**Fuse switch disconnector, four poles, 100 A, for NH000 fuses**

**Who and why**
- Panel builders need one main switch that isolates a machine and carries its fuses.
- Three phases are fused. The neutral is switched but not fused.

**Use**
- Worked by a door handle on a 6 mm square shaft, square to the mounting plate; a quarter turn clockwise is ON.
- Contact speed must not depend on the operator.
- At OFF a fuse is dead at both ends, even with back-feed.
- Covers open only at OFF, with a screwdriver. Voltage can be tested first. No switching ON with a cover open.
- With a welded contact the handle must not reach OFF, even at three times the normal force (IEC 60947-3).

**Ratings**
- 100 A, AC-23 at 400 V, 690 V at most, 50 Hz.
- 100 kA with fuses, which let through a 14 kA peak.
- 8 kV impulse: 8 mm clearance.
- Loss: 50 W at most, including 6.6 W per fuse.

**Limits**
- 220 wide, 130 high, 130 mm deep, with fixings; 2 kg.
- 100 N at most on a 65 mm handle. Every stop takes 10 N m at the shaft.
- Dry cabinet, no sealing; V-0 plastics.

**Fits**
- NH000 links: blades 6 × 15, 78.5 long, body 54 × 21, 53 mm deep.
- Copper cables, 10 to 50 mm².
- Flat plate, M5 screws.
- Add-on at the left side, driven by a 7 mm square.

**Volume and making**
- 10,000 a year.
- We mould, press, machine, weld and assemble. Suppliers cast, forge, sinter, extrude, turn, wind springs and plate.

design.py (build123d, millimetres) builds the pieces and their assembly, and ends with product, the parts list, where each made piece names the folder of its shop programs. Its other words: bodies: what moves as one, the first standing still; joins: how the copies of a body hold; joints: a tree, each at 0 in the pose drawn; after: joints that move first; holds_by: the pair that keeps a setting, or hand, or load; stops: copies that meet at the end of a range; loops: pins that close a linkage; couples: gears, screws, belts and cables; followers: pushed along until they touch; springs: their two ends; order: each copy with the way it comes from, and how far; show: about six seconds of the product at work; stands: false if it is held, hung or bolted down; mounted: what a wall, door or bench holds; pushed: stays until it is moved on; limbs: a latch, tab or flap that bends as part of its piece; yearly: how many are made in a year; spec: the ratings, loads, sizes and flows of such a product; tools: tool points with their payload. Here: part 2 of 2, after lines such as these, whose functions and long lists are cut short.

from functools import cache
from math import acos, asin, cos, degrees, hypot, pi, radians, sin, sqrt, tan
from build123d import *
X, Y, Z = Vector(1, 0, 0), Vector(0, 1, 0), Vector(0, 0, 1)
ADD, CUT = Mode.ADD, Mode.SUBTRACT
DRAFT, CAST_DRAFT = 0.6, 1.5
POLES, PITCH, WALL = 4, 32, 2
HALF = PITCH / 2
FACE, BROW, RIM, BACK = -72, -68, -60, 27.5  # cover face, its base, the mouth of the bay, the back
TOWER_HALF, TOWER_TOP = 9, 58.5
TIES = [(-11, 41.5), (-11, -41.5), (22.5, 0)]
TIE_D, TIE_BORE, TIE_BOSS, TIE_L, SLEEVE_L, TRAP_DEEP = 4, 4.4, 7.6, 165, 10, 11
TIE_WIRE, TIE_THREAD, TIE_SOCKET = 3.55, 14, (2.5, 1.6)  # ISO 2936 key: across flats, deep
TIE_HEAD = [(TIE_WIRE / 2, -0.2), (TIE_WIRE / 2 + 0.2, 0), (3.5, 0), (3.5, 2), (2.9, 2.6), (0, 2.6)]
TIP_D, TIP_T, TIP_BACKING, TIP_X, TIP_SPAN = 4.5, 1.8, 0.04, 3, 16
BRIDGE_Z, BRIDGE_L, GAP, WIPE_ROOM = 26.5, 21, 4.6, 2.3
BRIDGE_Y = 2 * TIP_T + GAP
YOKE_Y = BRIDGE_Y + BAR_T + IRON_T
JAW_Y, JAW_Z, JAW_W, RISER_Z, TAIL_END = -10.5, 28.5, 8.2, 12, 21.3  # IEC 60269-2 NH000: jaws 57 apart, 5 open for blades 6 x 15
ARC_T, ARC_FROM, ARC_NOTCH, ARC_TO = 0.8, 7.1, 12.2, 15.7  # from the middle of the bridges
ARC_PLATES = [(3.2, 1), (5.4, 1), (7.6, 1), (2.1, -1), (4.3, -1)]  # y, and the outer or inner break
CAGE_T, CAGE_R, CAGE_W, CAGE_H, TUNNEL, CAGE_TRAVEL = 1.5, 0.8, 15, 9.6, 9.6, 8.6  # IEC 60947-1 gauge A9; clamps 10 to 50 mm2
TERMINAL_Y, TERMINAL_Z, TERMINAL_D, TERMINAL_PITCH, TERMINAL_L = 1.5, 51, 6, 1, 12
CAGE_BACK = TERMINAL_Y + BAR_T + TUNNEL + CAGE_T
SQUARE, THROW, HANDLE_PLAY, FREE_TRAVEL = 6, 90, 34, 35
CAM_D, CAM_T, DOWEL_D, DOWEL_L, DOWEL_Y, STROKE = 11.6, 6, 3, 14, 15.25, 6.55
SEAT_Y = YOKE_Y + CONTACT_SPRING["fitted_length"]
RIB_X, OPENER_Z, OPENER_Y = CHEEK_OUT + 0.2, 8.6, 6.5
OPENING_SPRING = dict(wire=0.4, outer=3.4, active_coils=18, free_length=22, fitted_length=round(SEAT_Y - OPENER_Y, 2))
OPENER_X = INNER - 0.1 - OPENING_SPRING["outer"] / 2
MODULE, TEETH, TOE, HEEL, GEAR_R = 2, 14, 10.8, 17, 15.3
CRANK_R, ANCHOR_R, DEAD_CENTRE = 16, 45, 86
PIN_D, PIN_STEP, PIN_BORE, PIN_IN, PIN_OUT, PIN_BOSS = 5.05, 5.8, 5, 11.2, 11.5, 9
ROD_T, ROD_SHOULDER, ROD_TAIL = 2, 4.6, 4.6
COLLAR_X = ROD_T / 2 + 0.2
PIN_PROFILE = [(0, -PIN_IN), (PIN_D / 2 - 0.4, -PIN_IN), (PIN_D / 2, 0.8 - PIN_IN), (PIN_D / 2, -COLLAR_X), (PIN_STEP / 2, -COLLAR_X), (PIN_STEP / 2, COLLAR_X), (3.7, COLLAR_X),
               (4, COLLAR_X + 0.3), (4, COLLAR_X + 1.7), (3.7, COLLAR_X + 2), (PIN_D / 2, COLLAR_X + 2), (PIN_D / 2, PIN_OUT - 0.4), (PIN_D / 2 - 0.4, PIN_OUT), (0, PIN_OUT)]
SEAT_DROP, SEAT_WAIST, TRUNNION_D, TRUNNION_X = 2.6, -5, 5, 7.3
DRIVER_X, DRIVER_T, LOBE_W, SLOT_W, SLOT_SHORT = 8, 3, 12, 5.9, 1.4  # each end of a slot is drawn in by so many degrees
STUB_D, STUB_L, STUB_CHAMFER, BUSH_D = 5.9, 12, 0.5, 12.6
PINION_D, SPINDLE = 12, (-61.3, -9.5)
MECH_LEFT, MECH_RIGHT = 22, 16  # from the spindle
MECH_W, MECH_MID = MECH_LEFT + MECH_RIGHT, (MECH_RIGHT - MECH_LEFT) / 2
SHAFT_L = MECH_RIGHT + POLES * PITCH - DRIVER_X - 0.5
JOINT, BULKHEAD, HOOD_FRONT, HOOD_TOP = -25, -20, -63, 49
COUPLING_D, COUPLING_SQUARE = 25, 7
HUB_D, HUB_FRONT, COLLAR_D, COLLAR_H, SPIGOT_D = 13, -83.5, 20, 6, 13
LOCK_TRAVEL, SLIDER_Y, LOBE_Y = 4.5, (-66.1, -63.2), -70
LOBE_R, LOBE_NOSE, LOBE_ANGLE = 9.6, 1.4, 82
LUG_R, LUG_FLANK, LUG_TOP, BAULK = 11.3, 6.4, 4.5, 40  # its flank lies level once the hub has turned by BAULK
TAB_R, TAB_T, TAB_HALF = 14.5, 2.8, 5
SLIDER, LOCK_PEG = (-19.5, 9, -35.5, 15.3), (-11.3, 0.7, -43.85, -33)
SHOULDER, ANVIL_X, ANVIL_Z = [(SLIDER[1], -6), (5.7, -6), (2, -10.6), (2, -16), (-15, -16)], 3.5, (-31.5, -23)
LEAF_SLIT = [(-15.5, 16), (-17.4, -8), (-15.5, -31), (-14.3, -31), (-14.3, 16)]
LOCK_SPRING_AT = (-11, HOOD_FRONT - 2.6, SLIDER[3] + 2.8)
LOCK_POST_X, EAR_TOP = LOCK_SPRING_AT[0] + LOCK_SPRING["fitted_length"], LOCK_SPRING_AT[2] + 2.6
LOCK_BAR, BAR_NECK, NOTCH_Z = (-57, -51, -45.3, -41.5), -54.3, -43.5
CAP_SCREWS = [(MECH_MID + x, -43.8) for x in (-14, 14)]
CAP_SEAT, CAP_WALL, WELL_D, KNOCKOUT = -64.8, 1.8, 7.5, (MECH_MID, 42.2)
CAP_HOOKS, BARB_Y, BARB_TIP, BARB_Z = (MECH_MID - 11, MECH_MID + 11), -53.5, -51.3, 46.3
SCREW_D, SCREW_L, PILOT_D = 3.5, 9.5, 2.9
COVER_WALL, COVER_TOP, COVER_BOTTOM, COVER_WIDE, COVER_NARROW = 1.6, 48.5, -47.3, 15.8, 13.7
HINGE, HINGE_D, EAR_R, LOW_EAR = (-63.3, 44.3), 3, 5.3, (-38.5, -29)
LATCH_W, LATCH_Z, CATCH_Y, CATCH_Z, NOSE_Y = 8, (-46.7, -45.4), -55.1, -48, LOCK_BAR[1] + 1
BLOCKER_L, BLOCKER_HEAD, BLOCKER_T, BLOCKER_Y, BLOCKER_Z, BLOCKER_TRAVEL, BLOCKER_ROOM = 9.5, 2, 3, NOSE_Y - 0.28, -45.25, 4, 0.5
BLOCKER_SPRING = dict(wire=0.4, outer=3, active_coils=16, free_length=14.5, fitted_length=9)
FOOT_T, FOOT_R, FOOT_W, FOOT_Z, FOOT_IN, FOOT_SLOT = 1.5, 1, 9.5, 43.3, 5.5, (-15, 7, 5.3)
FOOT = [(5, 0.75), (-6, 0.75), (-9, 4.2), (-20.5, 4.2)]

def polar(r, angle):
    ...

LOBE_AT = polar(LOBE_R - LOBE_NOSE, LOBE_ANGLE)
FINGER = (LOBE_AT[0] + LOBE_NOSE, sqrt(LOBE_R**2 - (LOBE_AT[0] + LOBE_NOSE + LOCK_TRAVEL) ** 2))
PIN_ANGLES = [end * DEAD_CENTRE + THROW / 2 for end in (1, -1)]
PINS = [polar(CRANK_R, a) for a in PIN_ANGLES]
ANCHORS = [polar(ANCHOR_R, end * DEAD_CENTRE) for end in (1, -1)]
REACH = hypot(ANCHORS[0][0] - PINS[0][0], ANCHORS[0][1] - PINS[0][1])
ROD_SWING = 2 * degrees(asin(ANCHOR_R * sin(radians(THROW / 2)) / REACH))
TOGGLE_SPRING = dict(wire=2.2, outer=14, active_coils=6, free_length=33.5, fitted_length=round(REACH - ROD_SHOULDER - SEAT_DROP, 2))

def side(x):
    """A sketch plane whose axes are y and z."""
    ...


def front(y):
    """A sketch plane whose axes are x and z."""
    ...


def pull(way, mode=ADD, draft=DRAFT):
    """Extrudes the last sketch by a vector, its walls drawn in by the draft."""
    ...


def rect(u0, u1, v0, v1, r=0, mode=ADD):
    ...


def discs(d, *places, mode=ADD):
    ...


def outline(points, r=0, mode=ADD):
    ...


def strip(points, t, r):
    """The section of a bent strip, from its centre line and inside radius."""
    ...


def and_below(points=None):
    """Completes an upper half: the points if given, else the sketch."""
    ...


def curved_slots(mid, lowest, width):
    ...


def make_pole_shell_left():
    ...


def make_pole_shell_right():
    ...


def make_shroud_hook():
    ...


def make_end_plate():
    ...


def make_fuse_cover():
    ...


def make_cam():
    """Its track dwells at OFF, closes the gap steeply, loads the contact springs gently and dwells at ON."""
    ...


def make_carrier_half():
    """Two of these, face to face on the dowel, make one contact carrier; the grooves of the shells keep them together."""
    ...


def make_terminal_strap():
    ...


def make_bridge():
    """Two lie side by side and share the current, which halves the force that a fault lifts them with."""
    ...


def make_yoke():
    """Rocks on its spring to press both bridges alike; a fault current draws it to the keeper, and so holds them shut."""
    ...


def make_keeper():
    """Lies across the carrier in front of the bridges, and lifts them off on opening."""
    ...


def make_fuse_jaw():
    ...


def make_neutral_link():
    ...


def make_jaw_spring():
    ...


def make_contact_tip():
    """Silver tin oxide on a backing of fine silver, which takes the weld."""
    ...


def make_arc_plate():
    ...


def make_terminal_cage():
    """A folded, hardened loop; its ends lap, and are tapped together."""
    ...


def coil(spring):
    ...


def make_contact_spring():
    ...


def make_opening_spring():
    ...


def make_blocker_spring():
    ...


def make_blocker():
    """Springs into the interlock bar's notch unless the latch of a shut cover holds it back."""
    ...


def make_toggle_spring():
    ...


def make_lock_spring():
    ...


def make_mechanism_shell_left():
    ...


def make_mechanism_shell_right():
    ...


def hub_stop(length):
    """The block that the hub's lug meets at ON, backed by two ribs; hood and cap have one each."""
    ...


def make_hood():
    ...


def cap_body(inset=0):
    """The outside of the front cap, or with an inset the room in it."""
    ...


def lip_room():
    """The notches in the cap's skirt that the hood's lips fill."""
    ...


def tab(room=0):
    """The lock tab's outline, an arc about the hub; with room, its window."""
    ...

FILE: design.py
def make_front_cap():
    inside, slider = FACE + CAP_WALL, SLIDER_Y[0] - 0.2
    with BuildPart() as cap:
        add(cap_body())
        add(cap_body(CAP_WALL), mode=CUT)
        with BuildSketch(front(inside)):  # ribs hold the slider down, and a block stops the hub at ON
            rect(-TAB_R, SLIDER[1], SLIDER[3] - 2.2, SLIDER[3] - 0.8)
            for s in (1, -1):
                rect(MECH_MID + s * 11, MECH_MID + s * 16.2, SLIDER[2] + 0.5, SLIDER[2] + 2.5)
            hub_stop(17)
        pull(Y * (slider - inside))
        with BuildSketch(front(inside)):  # keeps the lock spring in
            rect(LOCK_SPRING_AT[0] + LOCK_TRAVEL + 0.5, LOCK_POST_X - 0.5, LOCK_SPRING_AT[2] - 0.7, LOCK_SPRING_AT[2] + 0.7)
        pull(Y * 1.8)
        with BuildSketch(front(slider)):
            discs(HUB_D + 0.5)
        pull(Y * (FACE - COLLAR_H - slider), CUT)
        with BuildSketch(front(inside)):  # window of the lock tab
            add(tab(0.3))
        pull(Y * (FACE - 3.4 - inside), CUT)
        with BuildSketch(front(FACE)):
            discs(3.9, KNOCKOUT)  # knock-outs for a direct handle
            discs(2.5, KNOCKOUT, mode=CUT)
            with Locations(KNOCKOUT), PolarLocations(1.7, 3, 30):
                Rectangle(1.6, 0.7, mode=CUT)
            curved_slots(MECH_MID, 27, 1.8)
            and_below()
        pull(Y * CAP_WALL, CUT, 0)
        with BuildSketch(front(CAP_SEAT)):
            discs(SCREW_D + 0.3, *CAP_SCREWS)
        pull(Y * WALL, CUT, 0)
        add(lip_room(), mode=CUT)
        for x in CAP_HOOKS:  # hooks
            with BuildSketch(front(BROW + 1)):
                rect(x - 3, x + 3, BARB_Z - 0.95, BARB_Z + 0.35)
            pull(Y * (BARB_TIP - BROW - 1))
            with BuildSketch(front(BROW + 1)):
                rect(x - 3, x + 3, BARB_Z - 0.3, BARB_Z + 1.2)
            pull(Y * (HOOD_FRONT - BROW - 1))
            with BuildSketch(side(x)):
                outline([(BARB_Y, BARB_Z), (BARB_Y, BARB_Z + 1.1), (BARB_Y + 0.5, BARB_Z + 1.1), (BARB_TIP, BARB_Z)])
            extrude(amount=1.7, both=True)
    return cap.part


def make_hub():
    with BuildPart() as hub:
        with BuildSketch(front(LOBE_Y)):  # the lobe throws the lock slider in the hub's first 39 degrees, and holds it there
            discs(2 * LOBE_R)
            outline([(0, 0), polar(2 * LOBE_R, LOBE_ANGLE), polar(2 * LOBE_R, LOBE_ANGLE + 58)], mode=Mode.INTERSECT)
            SlotCenterPoint((LOBE_AT[0], HUB_D / 2 - 1), LOBE_AT, 2 * LOBE_NOSE)
        pull(Y * (SLIDER_Y[1] - LOBE_Y))
        with BuildSketch(front(LOBE_Y)):  # the lug meets the stops at ON, or the slider's shoulder if a cover is open
            with Locations(Rot(0, 0, BAULK)):
                rect(0, LUG_R, -LUG_FLANK, LUG_FLANK)
            rect(0, 2 * LUG_R, -LUG_R, LUG_TOP, mode=Mode.INTERSECT)
            discs(2 * LUG_R, mode=Mode.INTERSECT)
        pull(Y * (SLIDER_Y[1] - LOBE_Y))
        with BuildSketch(front(LOBE_Y)):
            discs(HUB_D + 0.2)
        pull(Y * (SLIDER_Y[1] - LOBE_Y))
        with BuildSketch(front(LOBE_Y)):
            discs(HUB_D + 0.2)
        pull(Y * (HUB_FRONT - LOBE_Y))
        fillet(hub.edges().group_by(Axis.Y)[0], 0.5)
        with BuildSketch(front(SLIDER_Y[1])):
            discs(SPIGOT_D)
        pull(Y * 16)
        with BuildSketch(front(SLIDER_Y[1])):  # lobe and lug are cored
            for start, span in ((LOBE_ANGLE + 8, 30), (4, 9)):
                with BuildLine() as arc:
                    CenterArc((0, 0), SPIGOT_D / 2 + 0.85, start, span)
                SlotArc(arc.edge(), 1.5)
        pull(Y * -4.5, CUT)
        with BuildSketch(front(HUB_FRONT)):  # socket for a 6 mm square handle shaft
            Rectangle(SQUARE + 0.5, SQUARE + 0.5)
        pull(Y * (SLIDER_Y[1] - HUB_FRONT), CUT)
        with BuildSketch(front(SPINDLE[0] - 0.2)):
            Rectangle(SQUARE + 0.05, SQUARE + 0.05)
        pull(Y * 15, CUT, -DRAFT)
        with BuildSketch(front(HUB_FRONT)):  # keyway for the handle
            rect(-2.2, 2.2, -HUB_D, -5.3)
        pull(Y * 5, CUT)
        with BuildSketch(front(HUB_FRONT)):  # pointer
            outline([(3.9, 0), (5.7, -1.3), (5.7, 1.3)])
        pull(Y * 0.6, CUT, 0)
    return hub.part


def make_lock_slider():
    """Its tab stands at the left of the window only when the hub, and so every contact, is at OFF.

    Its left edge is a leaf, by which the head takes the foot along. If the bar is blocked the leaf gives, and the foot's shoulder stays under the hub's lug.
    """
    x, z, left, right = *FINGER, TAB_T - TAB_R - 0.5, HUB_D / 2 + 0.4
    finger = [(x, LOBE_R + 2.5), (x, z), (x + 2.1, z - 1.4), (right, z - 1.4), (right, LOBE_R + 2.5)]
    with BuildPart() as slider:
        with BuildSketch(front(SLIDER_Y[1])):  # plate
            rect(*SLIDER, 1)
            rect(SLIDER[0], LOCK_SPRING_AT[0], 0, EAR_TOP, 0.5)
            rect(*LOCK_PEG)
            outline([*SHOULDER, (SHOULDER[-1][0], 1 - TAB_HALF), (left, 1 - TAB_HALF), (left, TAB_HALF + 2), (left + 2, LOBE_R + 0.4), (SLIDER[1], LOBE_R + 0.4)], mode=CUT)
            outline(LEAF_SLIT, 0.5, CUT)
            rect(LOCK_PEG[0] + 2, MECH_RIGHT, *ANVIL_Z, 2, CUT)
            outline(finger)
            add(tab())
        pull(Y * (SLIDER_Y[0] - SLIDER_Y[1]), draft=0)
        with BuildSketch(front(SLIDER_Y[0])):  # the hub's lobe bears here
            outline(finger)
        pull(Y * (LOBE_Y + 0.2 - SLIDER_Y[0]))
        with BuildSketch(front(SLIDER_Y[0])):  # and the spring here
            rect(LOCK_SPRING_AT[0] - 2, LOCK_SPRING_AT[0], SLIDER[3] + 0.5, EAR_TOP - 0.5)
        pull(Y * -2, draft=0)
        with BuildSketch(front(SLIDER_Y[0])):
            add(tab())
        pull(Y * (FACE - 3 - SLIDER_Y[0]))
        with BuildSketch(front(SLIDER_Y[1])):  # a hollow peg drives the bar
            rect(*LOCK_PEG)
        pull(Y * (LOCK_BAR[1] - SLIDER_Y[1]))
        with BuildSketch(front(SLIDER_Y[0])):
            rect(*LOCK_PEG)
            offset(amount=-2.4, kind=Kind.INTERSECTION)
        pull(Y * (LOCK_BAR[1] - SLIDER_Y[0]), CUT, -DRAFT)
    return slider.part


def make_interlock_bar():
    """At ON it lies over the latches of the covers; at OFF its notches do."""
    with BuildPart() as bar:
        with BuildSketch(front(LOCK_BAR[1])):
            rect(LOCK_PEG[0] - 3, MECH_RIGHT + POLES * PITCH, *LOCK_BAR[2:], 1)
            rect(*LOCK_PEG[:2], LOCK_PEG[2] - 0.05, 0, mode=CUT)
            for k in range(POLES):
                mid = MECH_RIGHT + HALF + k * PITCH
                rect(mid - LATCH_W / 2 - 0.7, mid + LATCH_W / 2 + 0.7, -60, NOTCH_Z, 0.3, CUT)
        pull(Y * (LOCK_BAR[0] - LOCK_BAR[1]))
        with BuildSketch(side(MECH_RIGHT + 0.5)):  # its end passes behind the hood's screw bosses
            rect(RIM, BAR_NECK, -60, 0)
        pull(X * -MECH_W, CUT, 0)
        with BuildSketch(side(MECH_RIGHT)):  # a ramp lifts the blade of a link that is offered low
            outline([(LOCK_BAR[0], NOTCH_Z + 0.7), (BAR_NECK - 0.2, LOCK_BAR[3]), (LOCK_BAR[0], LOCK_BAR[3])])
        pull(X * (POLES * PITCH), CUT, 0)
    return bar.part


def bevel_sector(count, heel):
    """Involute mitre teeth about z, their apex at the origin, centred on +x."""
    pitch_r, step = MODULE * TEETH / 2, 360 / TEETH
    r0 = pitch_r * sqrt(2)
    base = r0 * cos(radians(20))

    def flank(r):
        involute = [tan(a) - a for a in (radians(20), acos(base / r))]
        angle = (pi * MODULE / 2 - 0.2) / (2 * r0) + involute[0] - involute[1]
        return r * cos(angle) - r0, r * sin(angle)

    arc = [flank(r) for r in (base + 0.05, r0 + 0.2, r0 + 0.9 * MODULE)]
    root = (-1.6 * MODULE, arc[0][1] + 0.05)
    with BuildPart() as tooth:
        for size in (0.6, 1.4):
            with BuildSketch(Plane((size * pitch_r, 0, size * pitch_r), (1, 0, -1), (1, 0, 1))):
                with BuildLine():
                    one, other = ([(size * u, size * s * v) for u, v in (root, *arc)] for s in (1, -1))
                    ThreePointArc(one[1:])
                    ThreePointArc(other[1:])
                    Polyline(one[1], one[0], other[0], other[1])
                    Line(one[3], other[3])
                make_face()
        loft(ruled=True)
    slope = (r0 - 1.25 * MODULE) / (r0 + 1.25 * MODULE)
    spread = step * (count - 1) / 2
    with BuildPart() as sector:
        with Locations((0, 0, 13.5)):
            Cone(slope * 9, slope * 18, 9, rotation=(0, 0, 180))
        with PolarLocations(0, count, -spread, step * count):
            add(tooth.part)
        with BuildSketch(Plane.XY.offset(heel)):
            outline([(0, 0), polar(40, -spread - 11), (40, 0), polar(40, spread + 11)])
            discs(2 * GEAR_R, mode=Mode.INTERSECT)
        pull(Z * (TOE - heel), Mode.INTERSECT, 2)
    return sector.part


def make_bevel_pinion():
    heel = HEEL - 0.2
    with BuildPart() as pinion:
        add(Plane((0, 0, 0), (-1, 0, -1), -Y).location * bevel_sector(5, heel))
        with BuildSketch(front(-heel)):
            discs(PINION_D + 1)
        pull(Y * (heel - 6.8), draft=4)
        with BuildSketch(front(-heel)):
            discs(PINION_D + 0.1)
        pull(Y * -4.2, draft=1)
        with BuildSketch(front(SPINDLE[1] + 0.2)):  # the spindle has play in this socket, so that the springs run ahead of the hand
            for turn in (0, -HANDLE_PLAY):
                Rectangle(SQUARE + 0.05, SQUARE + 0.05, turn)
            for corner in range(45, 360, 90):
                outline([(0, 0), polar(SQUARE, corner), polar(SQUARE, corner - HANDLE_PLAY)])
            discs(SQUARE * sqrt(2) + 0.06, mode=Mode.INTERSECT)
        pull(Y * -12, CUT, -DRAFT)
    return pinion.part


def make_crank_sector():
    """Driven bevel sector and spring crank; its end is the side coupling."""
    flange, end = WALL + 0.2 - MECH_LEFT, 0.1 - MECH_LEFT
    with BuildPart() as crank:
        add(Plane((0, 0, 0), (0, -1, -1), -X).location * bevel_sector(6, HEEL))
        with BuildSketch(side(-HEEL)):
            discs(COUPLING_D + 1.4)
            for pin in PINS:
                SlotCenterPoint(Vector(pin) / 2, pin, PIN_BOSS)
        pull(X * (flange + HEEL), draft=1)
        with BuildSketch(side(flange)):
            discs(COUPLING_D - 0.2)
        pull(X * (end - flange), draft=CAST_DRAFT)
        with BuildSketch(side(-HEEL)):
            discs(13.6)
        pull(X * (HEEL + DRIVER_X - 0.2), draft=1)
        with BuildSketch(side(-HEEL)):
            discs(PIN_BOSS, *PINS)
        pull(X * (HEEL - COLLAR_X))
        with BuildSketch(side(-HEEL)):  # webs carry the spring force from the bosses to the hub
            for pin in PINS:
                SlotCenterPoint(Vector(pin) / 2, pin, 2.6)
        pull(X * (HEEL - 5.5), draft=1)
        with BuildSketch(side(end)):  # four pockets between the spokes
            discs(21.4)
            discs(13, mode=CUT)
            with PolarLocations(0, 2, 0, 180):
                Rectangle(COUPLING_D, 2.4, mode=CUT)
        pull(X * 3.4, CUT, 3)
        with BuildSketch(side(end)):
            Rectangle(COUPLING_SQUARE + 0.5, COUPLING_SQUARE + 0.5, 45)
        pull(X * 14.5, CUT, 1)
        with BuildSketch(side(DRIVER_X - STUB_L - 0.3)):  # the cross shaft's round end runs in here
            discs(STUB_D + 0.15)
        pull(X * (STUB_L + 1), CUT, -DRAFT)
        with BuildSketch(side(0)):
            discs(PIN_BORE, *PINS)
        pull(X * -MECH_LEFT, CUT, 0)
    return crank.part


def make_crank_pin():
    with BuildPart() as pin:
        with BuildSketch(Plane.XZ):
            outline(PIN_PROFILE)
        revolve(axis=Axis.Z)
    return pin.part


def make_guide_rod():
    tip, guide = ANCHOR_R - CRANK_R + 3, TOGGLE_SPRING["outer"] / 2 - TOGGLE_SPRING["wire"] - 0.3
    with BuildPart() as rod:
        with BuildSketch(Plane.XY.offset(-ROD_T / 2)):
            outline(and_below([(0, 5), (ROD_SHOULDER - 2.8, 7), (ROD_SHOULDER, 7), (ROD_SHOULDER, guide), (ROD_SHOULDER + 4, guide), (ROD_SHOULDER + 6, ROD_TAIL / 2), (tip, ROD_TAIL / 2)]))
            discs(10)
            discs(PIN_STEP + 0.15, mode=CUT)
        extrude(amount=ROD_T)
    return rod.part


def make_spring_seat():
    """Rocks on its trunnions; the guide rod slides through it."""
    with BuildPart() as seat:
        for way, wide, r in ((-SEAT_DROP, TOGGLE_SPRING["outer"], 3), (2.6, 7.6, 1)):
            with BuildSketch():
                RectangleRounded(2 * TRUNNION_X - 0.4, wide, r)
            pull(Z * way, draft=2)
        with BuildSketch(side(0)):
            discs(TRUNNION_D)
        extrude(amount=TRUNNION_X + 2.7, both=True)
        with BuildSketch(Plane.XY.offset(-SEAT_DROP)):
            discs(9.2)
        pull(Z * -8.5, draft=CAST_DRAFT)
        for way in (-9, 9):
            with BuildSketch(Plane.XY.offset(SEAT_WAIST)):
                Rectangle(ROD_T + 0.2, ROD_TAIL + 0.2)
            pull(Z * way, CUT, -CAST_DRAFT)
    return seat.part


def make_driver():
    """The crank pins run free in its slots, clear of both sides, for the first part of the throw."""
    with BuildPart() as driver:
        with BuildSketch():
            discs(18)
            for width, mode in ((LOBE_W, ADD), (SLOT_W, CUT)):
                for angle in PIN_ANGLES:
                    with BuildLine(mode=Mode.PRIVATE) as arc:
                        CenterArc((0, 0), CRANK_R, angle - FREE_TRAVEL + SLOT_SHORT, FREE_TRAVEL - 2 * SLOT_SHORT)
                    if mode == ADD:
                        outline([(0, 0), polar(CRANK_R, angle - FREE_TRAVEL - 15), polar(CRANK_R, angle + 15)])
                    SlotArc(arc.edge(), width, mode=mode)
            Rectangle(SQUARE + 0.1, SQUARE + 0.1, mode=CUT)
        extrude(amount=DRIVER_T)
    return driver.part


def make_cross_shaft():
    with BuildPart() as shaft:
        with BuildSketch():
            Rectangle(SQUARE, SQUARE)
        extrude(amount=-SHAFT_L)
        Cylinder(STUB_D / 2, STUB_L, align=(Align.CENTER, Align.CENTER, Align.MIN))
        chamfer(shaft.edges().sort_by(Axis.Z)[-1], STUB_CHAMFER)
    return shaft.part


def make_shaft_bush():
    length = MECH_RIGHT - DRIVER_X - DRIVER_T - 0.3
    with BuildPart() as bush:
        with BuildSketch():
            discs(BUSH_D)
        pull(Z * length)
        with BuildSketch(Plane.XY.offset(length)):
            Rectangle(SQUARE + 0.04, SQUARE + 0.04)
        pull(Z * -length, CUT, -DRAFT)
    return bush.part


def make_spindle():
    with BuildPart() as spindle:
        with BuildSketch():
            Rectangle(SQUARE, SQUARE)
        extrude(amount=SPINDLE[1] - SPINDLE[0])
    return spindle.part


def make_tie_rod():
    """A long screw, whose low head leaves the way to the fixing screws free."""
    with BuildPart() as rod:
        with BuildSketch(Plane.XZ):
            outline([(0, -TIE_L), (TIE_D / 2, -TIE_L), (TIE_D / 2, TIE_THREAD - TIE_L), (TIE_WIRE / 2, TIE_THREAD - TIE_L), *TIE_HEAD])
        revolve(axis=Axis.Z)
        with BuildSketch(Plane.XY.offset(TIE_HEAD[-1][1])):
            RegularPolygon(TIE_SOCKET[0] / 2, 6, major_radius=False)
        extrude(amount=-TIE_SOCKET[1], mode=CUT)
    return rod.part


def make_foot():
    with BuildPart() as foot:
        with BuildSketch(front(0)):
            strip(FOOT, FOOT_T, FOOT_R)
        extrude(amount=FOOT_W / 2, both=True)
        with BuildSketch():
            discs(SCREW_D + 0.2)
            with Locations((FOOT_SLOT[0], 0)):
                SlotOverall(*FOOT_SLOT[1:])
        extrude(amount=6, mode=CUT)
        chamfer(foot.edges().filter_by(Axis.Z).group_by(Axis.X)[0], 0.6)
    return foot.part


# ---------------------------------------------------------------- bought


def pin(d, length, end, origin=Align.MAX):
    with BuildPart() as part:
        Cylinder(d / 2, length, align=(Align.CENTER, Align.CENTER, origin))
        chamfer(part.edges().filter_by(GeomType.CIRCLE), end)
    return part.part


def make_dowel():
    return pin(DOWEL_D, DOWEL_L, 0.3, Align.MIN)


def make_terminal_screw():
    with BuildPart() as screw:
        add(pin(TERMINAL_D, TERMINAL_L, 0.3))
        with BuildSketch():
            RegularPolygon(1.5, 6, major_radius=False)
        extrude(amount=-4.7, mode=CUT)
    return screw.part


def make_tapping_screw():
    with BuildPart() as screw:
        with BuildSketch(Plane.XZ):
            outline([(0, -SCREW_L), (0.35, -SCREW_L), (SCREW_D / 2, 2.8 - SCREW_L), (SCREW_D / 2, 0), (3.3, 0), (3.3, 2.9), (0, 2.9)])
            fillet(vertices().group_by(Axis.Y)[-1].sort_by(Axis.X)[-1], 1.3)
        revolve(axis=Axis.Z)
        with BuildSketch(Plane.XY.offset(2.9)):
            Rectangle(3.6, 0.9)
            Rectangle(0.9, 3.6)
        extrude(amount=-1.8, mode=CUT)
    return screw.part


def make_nut():
    with BuildPart() as nut:
        with BuildSketch():
            RegularPolygon(3.5, 6, major_radius=False, rotation=30)
            discs(TIE_D, mode=CUT)
        extrude(amount=3.2)
        with BuildSketch(Plane.XY.offset(3.2)):  # collar with the nylon ring
            discs(6.6)
            discs(TIE_D, mode=CUT)
        extrude(amount=1.8)
    return nut.part


def make_washer():
    return coil(dict(outer=9, wire=2.35, fitted_length=0.8))


# ---------------------------------------------------------------- places

MECH_AT = Pos(-MECH_RIGHT, 0, TOWER_TOP)
POLE_AT = [Pos(HALF + k * PITCH, 0, TOWER_TOP) for k in range(POLES)]
END_AT = [pole * Rot(0, turn, 0) for pole in POLE_AT for turn in (0, 180)]  # top and bottom of each pole are alike
RIGHT = POLES * PITCH
ROD_AT = [MECH_AT * Plane((0, *p), (0, a[0] - p[0], a[1] - p[1]), X).location for p, a in zip(PINS, ANCHORS)]
STRUT_AT = [MECH_AT * Plane((0, *p), X, (0, a[0] - p[0], a[1] - p[1])).location for p, a in zip(PINS, ANCHORS)]
FOOT_AT = [Plane((x, BACK, TOWER_TOP + z), X * s, Y).location for x, s in ((FOOT_IN - MECH_W, 1), (RIGHT + WALL - FOOT_IN, -1)) for z in (FOOT_Z, -FOOT_Z)]
BRIDGE_AT = [end * Pos(s * TIP_X, 0, BRIDGE_Z) for end in END_AT for s in (1, -1)]
TIP_PLACES = [(y, s * TIP_SPAN / 2, way) for y, way in ((0, Y), (BRIDGE_Y, -Y)) for s in (-1, 1)]
OPENER_AT = [pole * Pos(-OPENER_X, OPENER_Y, OPENER_Z) for pole in POLE_AT]
BLOCKER_AT = [pole * Pos(0, BLOCKER_Y, BLOCKER_Z) for pole in POLE_AT]
BLOCKER_SPRING_AT = [place * Pos(-BLOCKER_SPRING["outer"] / 2 - 0.15, BLOCKER_L) for place in BLOCKER_AT]


def facing(way, x=0, y=0, z=0):
    """Stands a piece at a point, with its z along the way."""
    return Plane((x, y, z), Y if way.X else X, way).location


def at(place, x=0, y=0, z=0):
    return [round(v, 3) for v in (place * Pos(x, y, z)).position]


if __name__ == "__main__":
    left, right, cover, cam, half, hook = make_pole_shell_left(), make_pole_shell_right(), make_fuse_cover(), make_cam(), make_carrier_half(), make_shroud_hook()
    strap, bridge, jaw, clip, tip, arc_plate = make_terminal_strap(), make_bridge(), make_fuse_jaw(), make_jaw_spring(), make_contact_tip(), make_arc_plate()
    cage, contact_spring, toggle_spring, rod, seat, crank_pin = make_terminal_cage(), make_contact_spring(), make_toggle_spring(), make_guide_rod(), make_spring_seat(), make_crank_pin()
    foot, dowel, terminal_screw, screw, nut, washer, tie = make_foot(), make_dowel(), make_terminal_screw(), make_tapping_screw(), make_nut(), make_washer(), make_tie_rod()
    yoke, keeper, opening_spring, blocker, blocker_spring = make_yoke(), make_keeper(), make_opening_spring(), make_blocker(), make_blocker_spring()
    assembly = Compound(children=[
        MECH_AT * make_mechanism_shell_left(),  # Mechanism shell left-1
        MECH_AT * make_mechanism_shell_right(),  # Mechanism shell right-1
        MECH_AT * make_hood(),  # Hood-1
        MECH_AT * make_front_cap(),  # Front cap-1
        MECH_AT * make_hub(),  # Hub-1
        MECH_AT * make_lock_slider(),  # Lock slider-1
        MECH_AT * facing(X, *LOCK_SPRING_AT) * make_lock_spring(),  # Lock spring-1
        MECH_AT * make_interlock_bar(),  # Interlock bar-1
        MECH_AT * facing(Y, y=SPINDLE[0]) * make_spindle(),  # Spindle-1
        MECH_AT * make_bevel_pinion(),  # Bevel pinion-1
        MECH_AT * make_crank_sector(),  # Crank sector-1
        *[MECH_AT * facing(X, 0, *p) * crank_pin for p in PINS],  # Crank pin
        *[place * rod for place in ROD_AT],  # Guide rod
        *[place * Pos(0, 0, ROD_SHOULDER) * toggle_spring for place in STRUT_AT],  # Toggle spring
        *[place * Pos(0, 0, REACH) * seat for place in STRUT_AT],  # Spring seat
        MECH_AT * facing(X, DRIVER_X) * make_driver(),  # Driver-1
        MECH_AT * facing(-X, DRIVER_X) * make_cross_shaft(),  # Cross shaft-1
        MECH_AT * facing(X, DRIVER_X + DRIVER_T + 0.1) * make_shaft_bush(),  # Shaft bush-1
        *[pole * left for pole in POLE_AT],  # Pole shell left
        *[pole * right for pole in POLE_AT],  # Pole shell right
        *[pole * cover for pole in POLE_AT],  # Fuse cover
        *[place * blocker for place in BLOCKER_AT],  # Blocker
        *[place * facing(Y) * blocker_spring for place in BLOCKER_SPRING_AT],  # Blocker spring
        *[pole * cam for pole in POLE_AT],  # Cam
        *[pole * facing(X, -DOWEL_L / 2, DOWEL_Y) * dowel for pole in POLE_AT],  # Cam dowel
        *[end * half for end in END_AT],  # Carrier half
        *[place * facing(Y) * opening_spring for place in OPENER_AT],  # Opening spring
        *[end * facing(-Y, 0, BRIDGE_Y, BRIDGE_Z) * keeper for end in END_AT],  # Keeper
        *[place * Rot(0, 180 * n, 0) * facing(Y, y=BRIDGE_Y) * bridge for n, place in enumerate(BRIDGE_AT)],  # Bridge
        *[end * facing(-Y, 0, YOKE_Y, BRIDGE_Z) * Rot(0, 0, 90) * yoke for end in END_AT],  # Yoke
        *[end * facing(Y, 0, YOKE_Y, BRIDGE_Z) * contact_spring for end in END_AT],  # Contact spring
        *[place * facing(way, 0, y, z) * tip for place in BRIDGE_AT for y, z, way in TIP_PLACES],  # Contact tip
        *[end * strap for end in END_AT],  # Terminal strap
        *[end * facing(-Y, 0, CAGE_BACK, TERMINAL_Z) * cage for end in END_AT],  # Terminal cage
        *[end * facing(-Y, 0, TERMINAL_Y - TERMINAL_L, TERMINAL_Z) * terminal_screw for end in END_AT],  # Terminal screw
        *[end * facing(-Y, 0, y + ARC_T, BRIDGE_Z) * Rot(0, 0, 90 - 90 * way) * arc_plate for end in END_AT for y, way in ARC_PLATES],  # Arc plate
        POLE_AT[0] * facing(-Y, y=JAW_Y) * make_neutral_link(),  # Neutral link-1
        *[end * facing(-Y, y=JAW_Y) * jaw for end in END_AT[2:]],  # Fuse jaw
        *[end * facing(-Y, 0, JAW_Y, JAW_Z + JAW_W / 2) * clip for end in END_AT[2:]],  # Jaw spring
        *[Pos(HALF, 0, 0) * end * hook for end in END_AT[:-2]],  # Shroud hook
        Pos(RIGHT, 0, TOWER_TOP) * make_end_plate(),  # End plate-1
        *[facing(X, RIGHT + WALL + 0.8, y, TOWER_TOP + z) * tie for y, z in TIES],  # Tie rod
        *[facing(-X, TRAP_DEEP - MECH_W, y, TOWER_TOP + z) * nut for y, z in TIES],  # Nut
        *[facing(X, RIGHT + WALL, y, TOWER_TOP + z) * washer for y, z in TIES],  # Washer
        *[place * foot for place in FOOT_AT],  # Foot
        *[place * Pos(0, 0, FOOT_T) * screw for place in FOOT_AT],  # Foot screw
        *[MECH_AT * facing(-Y, x, CAP_SEAT, z) * screw for x, z in CAP_SCREWS],  # Cap screw
    ])


# ---------------------------------------------------------------- product


def made(name, material, finish, **more):
    return {name: {"folder": name.lower().replace(" ", "_"), "material": material, "finish": finish, **more}}


def copies(name, numbers):
    return [f"{name}-{n}" for n in numbers]


def put(names, way=None, travel=40):
    return {"put": names if isinstance(names, list) else [names], **({"from": list(way), "travel": travel} if way else {})}


def group(name, *steps):
    return {"group": name, "steps": list(steps)}


def pair(n):
    """The two ends of a pole, or the two bridges of an end."""
    return 2 * n - 1, 2 * n


def tips(bridge):
    """The tips of one bridge's path: on the jaw, on the terminal strap, and its own two."""
    return copies("Contact tip", range(4 * bridge - 3, 4 * bridge + 1))


def inner_contact(end):
    return f"Fuse jaw-{end - 2}" if end > 2 else "Neutral link-1"


def pole_steps(k):
    ends, steps, count = pair(k), [], len(ARC_PLATES)
    plates = copies("Arc plate", range(2 * count * (k - 1) + 1, 2 * count * k + 1))
    astride = plates[2::count]  # these straddle the bridges, and go in with them
    for e in ends:
        outward = Z * (1 if e % 2 else -1)
        steps += [*[group(f"bridge {b}", put(f"Bridge-{b}"), put(tips(b)[2:], -Y, 5)) for b in pair(e)],
                  group(f"yoke {e}", put(f"Yoke-{e}"), *[put(f"@bridge {b}", -Y, 10) for b in pair(e)]),
                  group(f"terminal {e}", put(f"Terminal strap-{e}"), put([tips(b)[1] for b in pair(e)], Y, 5), put(f"Terminal cage-{e}", outward, 15), put(f"Terminal screw-{e}", -Y, 10))]
        if k > 1:
            steps.append(group(f"jaw {e}", put(inner_contact(e)), put([tips(b)[0] for b in pair(e)], Y, 5), put(f"Jaw spring-{e - 2}", outward, 15)))
    if k == 1:
        steps.append(group("link", put("Neutral link-1"), put([tips(b)[0] for e in ends for b in pair(e)], Y, 5)))
    carrier = group(f"carrier {k}", put(f"Carrier half-{2 * k}"), put([f"Cam dowel-{k}", *copies("Keeper", ends)], X, 20), put(f"Cam-{k}", X),
                    *[put(f"@yoke {e}", X, 30) for e in ends], put(copies("Contact spring", ends), X, 20), put(f"Carrier half-{2 * k - 1}", X))
    return [*steps, carrier,
            group(f"pole {k}", put(f"Pole shell left-{k}"), *[put(f"@terminal {e}", X) for e in ends], *[put(g, X) for g in ([f"@jaw {e}" for e in ends] if k > 1 else ["@link"])],
                  put([f"Opening spring-{k}", f"Blocker-{k}"], X), put(f"Blocker spring-{k}", X),
                  put([p for p in plates if p not in astride], X), put([f"@carrier {k}", *astride], X), put(f"Fuse cover-{k}", X), put(f"Pole shell right-{k}", X))]


HOUSING, GREY, COPPER, SILVER, STEEL, ZINC = "PA6-GF30 V0", "#d0d0cc plastic", "copper ETP", "silver", "steel DC01", "zinc steel"
EACH_POLE, EACH_END, EACH_SPRING = range(1, POLES + 1), range(1, 2 * POLES + 1), (1, 2)
CROSS_AXIS, COVER_OPEN, LATCH_LIFT, TRIP = at(MECH_AT), 126.5, 6.8, THROW / 2 + 3

product = {
    "name": "Four-pole NH000 fuse switch disconnector, 100 A",
    "yearly": 10000,
    "pieces": {
        **made("Mechanism shell left", HOUSING, GREY), **made("Mechanism shell right", HOUSING, GREY), **made("Hood", HOUSING, GREY), **made("Front cap", HOUSING, GREY),
        **made("Pole shell left", HOUSING, GREY), **made("Pole shell right", HOUSING, GREY), **made("End plate", HOUSING, GREY), **made("Shroud hook", HOUSING, GREY),
        **made("Lock slider", HOUSING, GREY), **made("Interlock bar", HOUSING, GREY), **made("Hub", HOUSING, "white plastic"), **made("Fuse cover", "PC V0", "clear"),
        **made("Cam", HOUSING, "black plastic"), **made("Carrier half", "BMC", "dark grey plastic"), **made("Blocker", HOUSING, GREY), **made("Shaft bush", HOUSING, "black plastic"),
        **made("Bevel pinion", "alloy steel 42CrMo4", ZINC), **made("Crank sector", "alloy steel 42CrMo4", ZINC), **made("Spring seat", "zinc", "zinc"),
        **made("Terminal strap", COPPER, SILVER), **made("Bridge", COPPER, SILVER), **made("Fuse jaw", COPPER, SILVER), **made("Neutral link", COPPER, SILVER),
        **made("Contact tip", "silver contact AgSnO2", SILVER), **made("Jaw spring", "stainless spring steel 301", "stainless steel", flexible=True),
        **made("Arc plate", STEEL, ZINC), **made("Terminal cage", STEEL, ZINC), **made("Guide rod", STEEL, ZINC), **made("Driver", "steel C45", ZINC), **made("Foot", STEEL, ZINC),
        **made("Contact spring", "stainless steel 304", "stainless steel"), **made("Toggle spring", "spring steel", "blackened steel"),
        **made("Opening spring", "stainless steel 304", "stainless steel"), **made("Blocker spring", "stainless steel 304", "stainless steel"), **made("Lock spring", "stainless steel 304", "stainless steel"),
        **made("Yoke", "electrical steel M400-50A", "steel"), **made("Keeper", STEEL, ZINC),
        **made("Crank pin", "bolt steel 23MnB4", ZINC), **made("Cross shaft", "steel C45", ZINC), **made("Spindle", "steel C45", ZINC),
        "Cam dowel": {"bought": f"ISO2338 {DOWEL_D}x{DOWEL_L}"}, "Terminal screw": {"bought": f"ISO4026 M{TERMINAL_D}x{TERMINAL_L}", "finish": "blackened steel"},
        **made("Tie rod", "bolt steel 23MnB4", ZINC), "Nut": {"bought": "ISO10511 M4"}, "Washer": {"bought": "ISO7089 M4"},
        "Foot screw": {"bought": "TAPPING 3.5x9.5"}, "Cap screw": {"bought": "TAPPING 3.5x9.5"},
    },
    # the squares have a degree of backlash each, a carrier's halves only slip onto their dowel, twin bridges move as one with their yoke, and a coil spring rides with one of its seats
    "bodies": {
        "frame": ["Mechanism shell left-1"],
        "hub": ["Hub-1", "Spindle-1"],
        "pinion": ["Bevel pinion-1"],
        "crank": ["Crank sector-1", *copies("Crank pin", EACH_SPRING)],
        "shaft": ["Cross shaft-1", "Driver-1", "Shaft bush-1", *copies("Cam", EACH_POLE)],
        "lock": ["Lock slider-1", "Interlock bar-1", "Lock spring-1"],
        **{f"rod {n}": [f"Guide rod-{n}", f"Toggle spring-{n}"] for n in EACH_SPRING},
        **{f"seat {n}": [f"Spring seat-{n}"] for n in EACH_SPRING},
        **{f"carrier {k}": [*copies("Carrier half", pair(k)), *copies("Keeper", pair(k)), f"Cam dowel-{k}"] for k in EACH_POLE},
        **{f"bridge {e}": [f"Yoke-{e}", *copies("Bridge", pair(e)), *[t for b in pair(e) for t in tips(b)[2:]], f"Contact spring-{e}"] for e in EACH_END},
        **{f"blocker {k}": [f"Blocker-{k}"] for k in EACH_POLE},
        **{f"cover {k}": [f"Fuse cover-{k}"] for k in EACH_POLE},
        **{f"cage {e}": [f"Terminal cage-{e}"] for e in EACH_END},
        **{f"screw {e}": [f"Terminal screw-{e}"] for e in EACH_END},
    },
    "joins": [
        *[[f"Crank pin-{n}", "Crank sector-1", "press"] for n in EACH_SPRING],
        *[[f"Pole shell right-{k}", f"Pole shell left-{k}", "press"] for k in EACH_POLE],
        # the tips are resistance welded by their silver backs
        *[[t, on, "weld"] for e in EACH_END for b in pair(e) for t, on in zip(tips(b), (inner_contact(e), f"Terminal strap-{e}", f"Bridge-{b}", f"Bridge-{b}"))],
        *[[f"Jaw spring-{e - 2}", inner_contact(e), "clamp"] for e in EACH_END[2:]],
        ["Front cap-1", "Hood-1", "snap"],
    ],
    "joints": [
        {"name": "handle", "type": "hinge", "on": "frame", "moves": "pinion", "at": CROSS_AXIS, "axis": [0, 1, 0], "range": [0, THROW]},
        # the hub can lead the pinion toward ON, but never toward OFF: a welded contact stops it some 29 degrees short, with the covers locked
        {"name": "play", "type": "hinge", "on": "pinion", "moves": "hub", "at": CROSS_AXIS, "axis": [0, 1, 0], "range": [0, HANDLE_PLAY]},
        {"name": "crank", "type": "hinge", "on": "frame", "moves": "crank", "at": CROSS_AXIS, "axis": [-1, 0, 0], "range": [0, THROW]},
        {"name": "shaft", "type": "hinge", "on": "frame", "moves": "shaft", "at": CROSS_AXIS, "axis": [-1, 0, 0], "range": [0, THROW - FREE_TRAVEL]},
        {"name": "lock", "type": "slide", "on": "frame", "moves": "lock", "at": at(MECH_AT, 0, HOOD_FRONT), "axis": [1, 0, 0], "range": [0, LOCK_TRAVEL]},
        *[{"name": f"rod {n}", "type": "hinge", "on": "crank", "moves": f"rod {n}", "at": at(p), "axis": [1, 0, 0], "range": [0, ROD_SWING]} for n, p in zip(EACH_SPRING, STRUT_AT)],
        *[{"name": f"seat {n}", "type": "slide", "on": f"rod {n}", "moves": f"seat {n}", "at": at(p, z=REACH), "axis": list(p.z_axis.direction),
           "range": [ANCHOR_R - CRANK_R - REACH - 0.1, 0.1]} for n, p in zip(EACH_SPRING, STRUT_AT)],
        *[{"name": f"carrier {k}", "type": "slide", "on": "frame", "moves": f"carrier {k}", "at": at(p, 0, DOWEL_Y), "axis": [0, -1, 0], "range": [0, STROKE]}
          for k, p in zip(EACH_POLE, POLE_AT)],
        *[{"name": f"wipe {e}", "type": "slide", "on": f"carrier {(e + 1) // 2}", "moves": f"bridge {e}", "at": at(p, 0, BRIDGE_Y, BRIDGE_Z), "axis": [0, 1, 0], "range": [0, WIPE_ROOM]}
          for e, p in zip(EACH_END, END_AT)],
        *[{"name": f"blocker {k}", "type": "slide", "on": "frame", "moves": f"blocker {k}", "at": at(p), "axis": [0, -1, 0], "range": [-BLOCKER_ROOM, BLOCKER_TRAVEL]} for k, p in zip(EACH_POLE, BLOCKER_AT)],
        # a cover opens only at OFF, when the interlock bar frees its latch
        *[{"name": f"cover {k}", "type": "hinge", "on": "frame", "moves": f"cover {k}", "at": at(p, 0, *HINGE), "axis": [-1, 0, 0], "range": [0, COVER_OPEN],
           "after": {f"latch {k}": LATCH_LIFT}, "holds_by": "hand"} for k, p in zip(EACH_POLE, POLE_AT)],
        *[{"name": f"terminal {e}", "type": "hinge", "on": "frame", "moves": f"screw {e}", "at": at(p, z=TERMINAL_Z), "axis": [0, 1, 0], "range": [0, 360 * CAGE_TRAVEL / TERMINAL_PITCH]}
          for e, p in zip(EACH_END, END_AT)],
        *[{"name": f"cage {e}", "type": "slide", "on": "frame", "moves": f"cage {e}", "at": at(p, z=TERMINAL_Z), "axis": [0, -1, 0], "range": [0, CAGE_TRAVEL]}
          for e, p in zip(EACH_END, END_AT)],
    ],
    "limbs": [{"name": f"latch {k}", "of": f"Fuse cover-{k}", "box": [[-LATCH_W / 2 - 0.5, BROW + COVER_WALL + 0.1, CATCH_Z - 0.5], [LATCH_W / 2 + 0.5, NOSE_Y + 1, LATCH_Z[1] + 0.5]],
               "at": at(p, 0, BROW + COVER_WALL, sum(LATCH_Z) / 2), "axis": [1, 0, 0], "range": [0, LATCH_LIFT]} for k, p in zip(EACH_POLE, POLE_AT)],
    "stops": [
        *[{"joint": "handle", "at": end, "between": ["Crank sector-1", "Mechanism shell left-1"]} for end in (0, THROW)],
        *[{"joint": "play", "at": end, "between": ["Spindle-1", "Bevel pinion-1"]} for end in (0, HANDLE_PLAY)],
        *[{"joint": f"blocker {k}", "at": BLOCKER_TRAVEL, "between": [f"Blocker-{k}", f"Pole shell left-{k}"]} for k in EACH_POLE],
        *[{"joint": f"cover {k}", "at": end, "between": [f"Fuse cover-{k}", f"Pole shell left-{k}"]} for k in EACH_POLE for end in (0, COVER_OPEN)],
    ],
    "loops": [
        *[{"between": [f"seat {n}", "frame"], "at": at(p, z=REACH), "axis": [1, 0, 0]} for n, p in zip(EACH_SPRING, STRUT_AT)],
    ],
    "couples": [
        {"follows": "crank", "drive": "handle", "ratio": 1, "between": ["Crank sector-1", "Bevel pinion-1"]},
        *[{"follows": f"cage {e}", "drive": f"terminal {e}", "ratio": TERMINAL_PITCH / 360, "between": [f"Terminal cage-{e}", f"Terminal screw-{e}"]} for e in EACH_END],
    ],
    "followers": [
        {"joint": "shaft", "between": ["Driver-1", "Crank pin-1"], "pushed": True},
        *[{"joint": f"carrier {k}", "between": [f"Cam dowel-{k}", f"Cam-{k}"], "pushed": True} for k in EACH_POLE],
        *[{"joint": f"wipe {e}", "between": [tips(2 * e)[3], tips(2 * e)[1]], "toward": -1} for e in EACH_END],
        {"joint": "lock", "between": ["Lock slider-1", "Hub-1"], "toward": -1},
        *[{"joint": f"blocker {k}", "between": [f"Blocker-{k}", f"latch {k}"], "toward": 1} for k in EACH_POLE],
    ],

    "springs": [
        *[{"copy": f"Toggle spring-{n}", "from": [f"rod {n}", at(p, z=ROD_SHOULDER)], "to": [f"seat {n}", at(p, z=REACH - SEAT_DROP)]} for n, p in zip(EACH_SPRING, STRUT_AT)],
        *[{"copy": f"Contact spring-{e}", "from": [f"bridge {e}", at(p, 0, YOKE_Y, BRIDGE_Z)], "to": [f"carrier {(e + 1) // 2}", at(p, 0, SEAT_Y, BRIDGE_Z)]} for e, p in zip(EACH_END, END_AT)],
        *[{"copy": f"Opening spring-{k}", "from": ["frame", at(p)], "to": [f"carrier {k}", at(p, y=OPENING_SPRING["fitted_length"])]} for k, p in zip(EACH_POLE, OPENER_AT)],
        *[{"copy": f"Blocker spring-{k}", "from": [f"blocker {k}", at(p)], "to": ["frame", at(p, y=BLOCKER_SPRING["fitted_length"])]} for k, p in zip(EACH_POLE, BLOCKER_SPRING_AT)],
        {"copy": "Lock spring-1", "from": ["lock", at(MECH_AT, *LOCK_SPRING_AT)], "to": ["frame", at(MECH_AT, LOCK_POST_X, *LOCK_SPRING_AT[1:])]},
    ],
    "order": [  # fixtures hold the coil springs squeezed until carrier and shell take them
        *[step for k in EACH_POLE for step in pole_steps(k)],
        group("toggle", put("Crank sector-1"), put(copies("Guide rod", EACH_SPRING), X, 10), put(copies("Crank pin", EACH_SPRING), X, 20),
              *[put(f"{name}-{n}", p.z_axis.direction) for name in ("Toggle spring", "Spring seat") for n, p in zip(EACH_SPRING, STRUT_AT)]),
        put("Mechanism shell left-1"), put("@toggle", X), put("Bevel pinion-1", X), put("Driver-1", X), put("Hood-1", X, 45), put("Mechanism shell right-1", X), put("Shaft bush-1", X), put("Cross shaft-1", X),
        *[step for k in EACH_POLE for step in [put(f"@pole {k}", X, 140), put(copies("Shroud hook", (2 * k - 1, 2 * k)), X, 5)]][:-1],
        put("End plate-1", X, 10), put(copies("Nut", (1, 2, 3)), -X, 15), put(copies("Washer", (1, 2, 3)), X, 10), put(copies("Tie rod", (1, 2, 3)), X, TIE_L + 5),
        put("Interlock bar-1", X, 160), put("Spindle-1", -Y, 60), put("Lock slider-1", -Y), put("Hub-1", -Y), put("Lock spring-1", -Y), put("Front cap-1", -Y), put(copies("Cap screw", (1, 2)), -Y, 15),
        put(copies("Foot", range(1, 5)), Y, 10), put(copies("Foot screw", range(1, 5)), Y, 15),
    ],
    "show": [
        # on: the hand takes up the play and passes dead centre; the springs shut the contacts while the hub stands still, then draw it home
        {"move": {"play": HANDLE_PLAY}, "seconds": 0.5}, {"move": {"handle": TRIP}, "seconds": 0.8},
        {"move": {"handle": TRIP + HANDLE_PLAY, "play": 0}, "seconds": 0.15}, {"move": {"handle": THROW}, "seconds": 0.3},
        # off: the same, and the lock spring brings the hub home
        {"move": {"handle": THROW - TRIP}, "seconds": 1}, {"move": {"handle": THROW - TRIP - HANDLE_PLAY, "play": HANDLE_PLAY}, "seconds": 0.15},
        {"move": {"handle": 0}, "seconds": 0.15}, {"move": {"play": 0}, "seconds": 0.4},
        {"move": {f"latch {k}": LATCH_LIFT for k in EACH_POLE}, "seconds": 0.3}, {"move": {f"cover {k}": 90 for k in EACH_POLE}, "seconds": 1.1},
        {"move": {f"cover {k}": 0 for k in EACH_POLE}, "seconds": 1}, {"move": {f"latch {k}": 0 for k in EACH_POLE}, "seconds": 0.2},
    ],
    "stands": False,
    "mounted": copies("Foot", range(1, 5)),
    "spec": {"volts": 690, "amps": 100, "hz": 50, "ka": 100, "bil_kv": 8, "watts_lost": 42, "ip": "IP00", "grams": 1800,
             "loads": [{"joint": "handle", "newton_metres": 10}],
             "mates": [[f"Fuse jaw-{n}", "NH000 base"] for n in (1, 3, 5)],
             # what is swapped is the fuse link, which is sold apart and drawn with a puller once its cover is open
             "swap": {"pull": [0, -1, 0], "grip": "Fuse cover-2", "release": "latch 2", "live": False, "tools": True}},
}
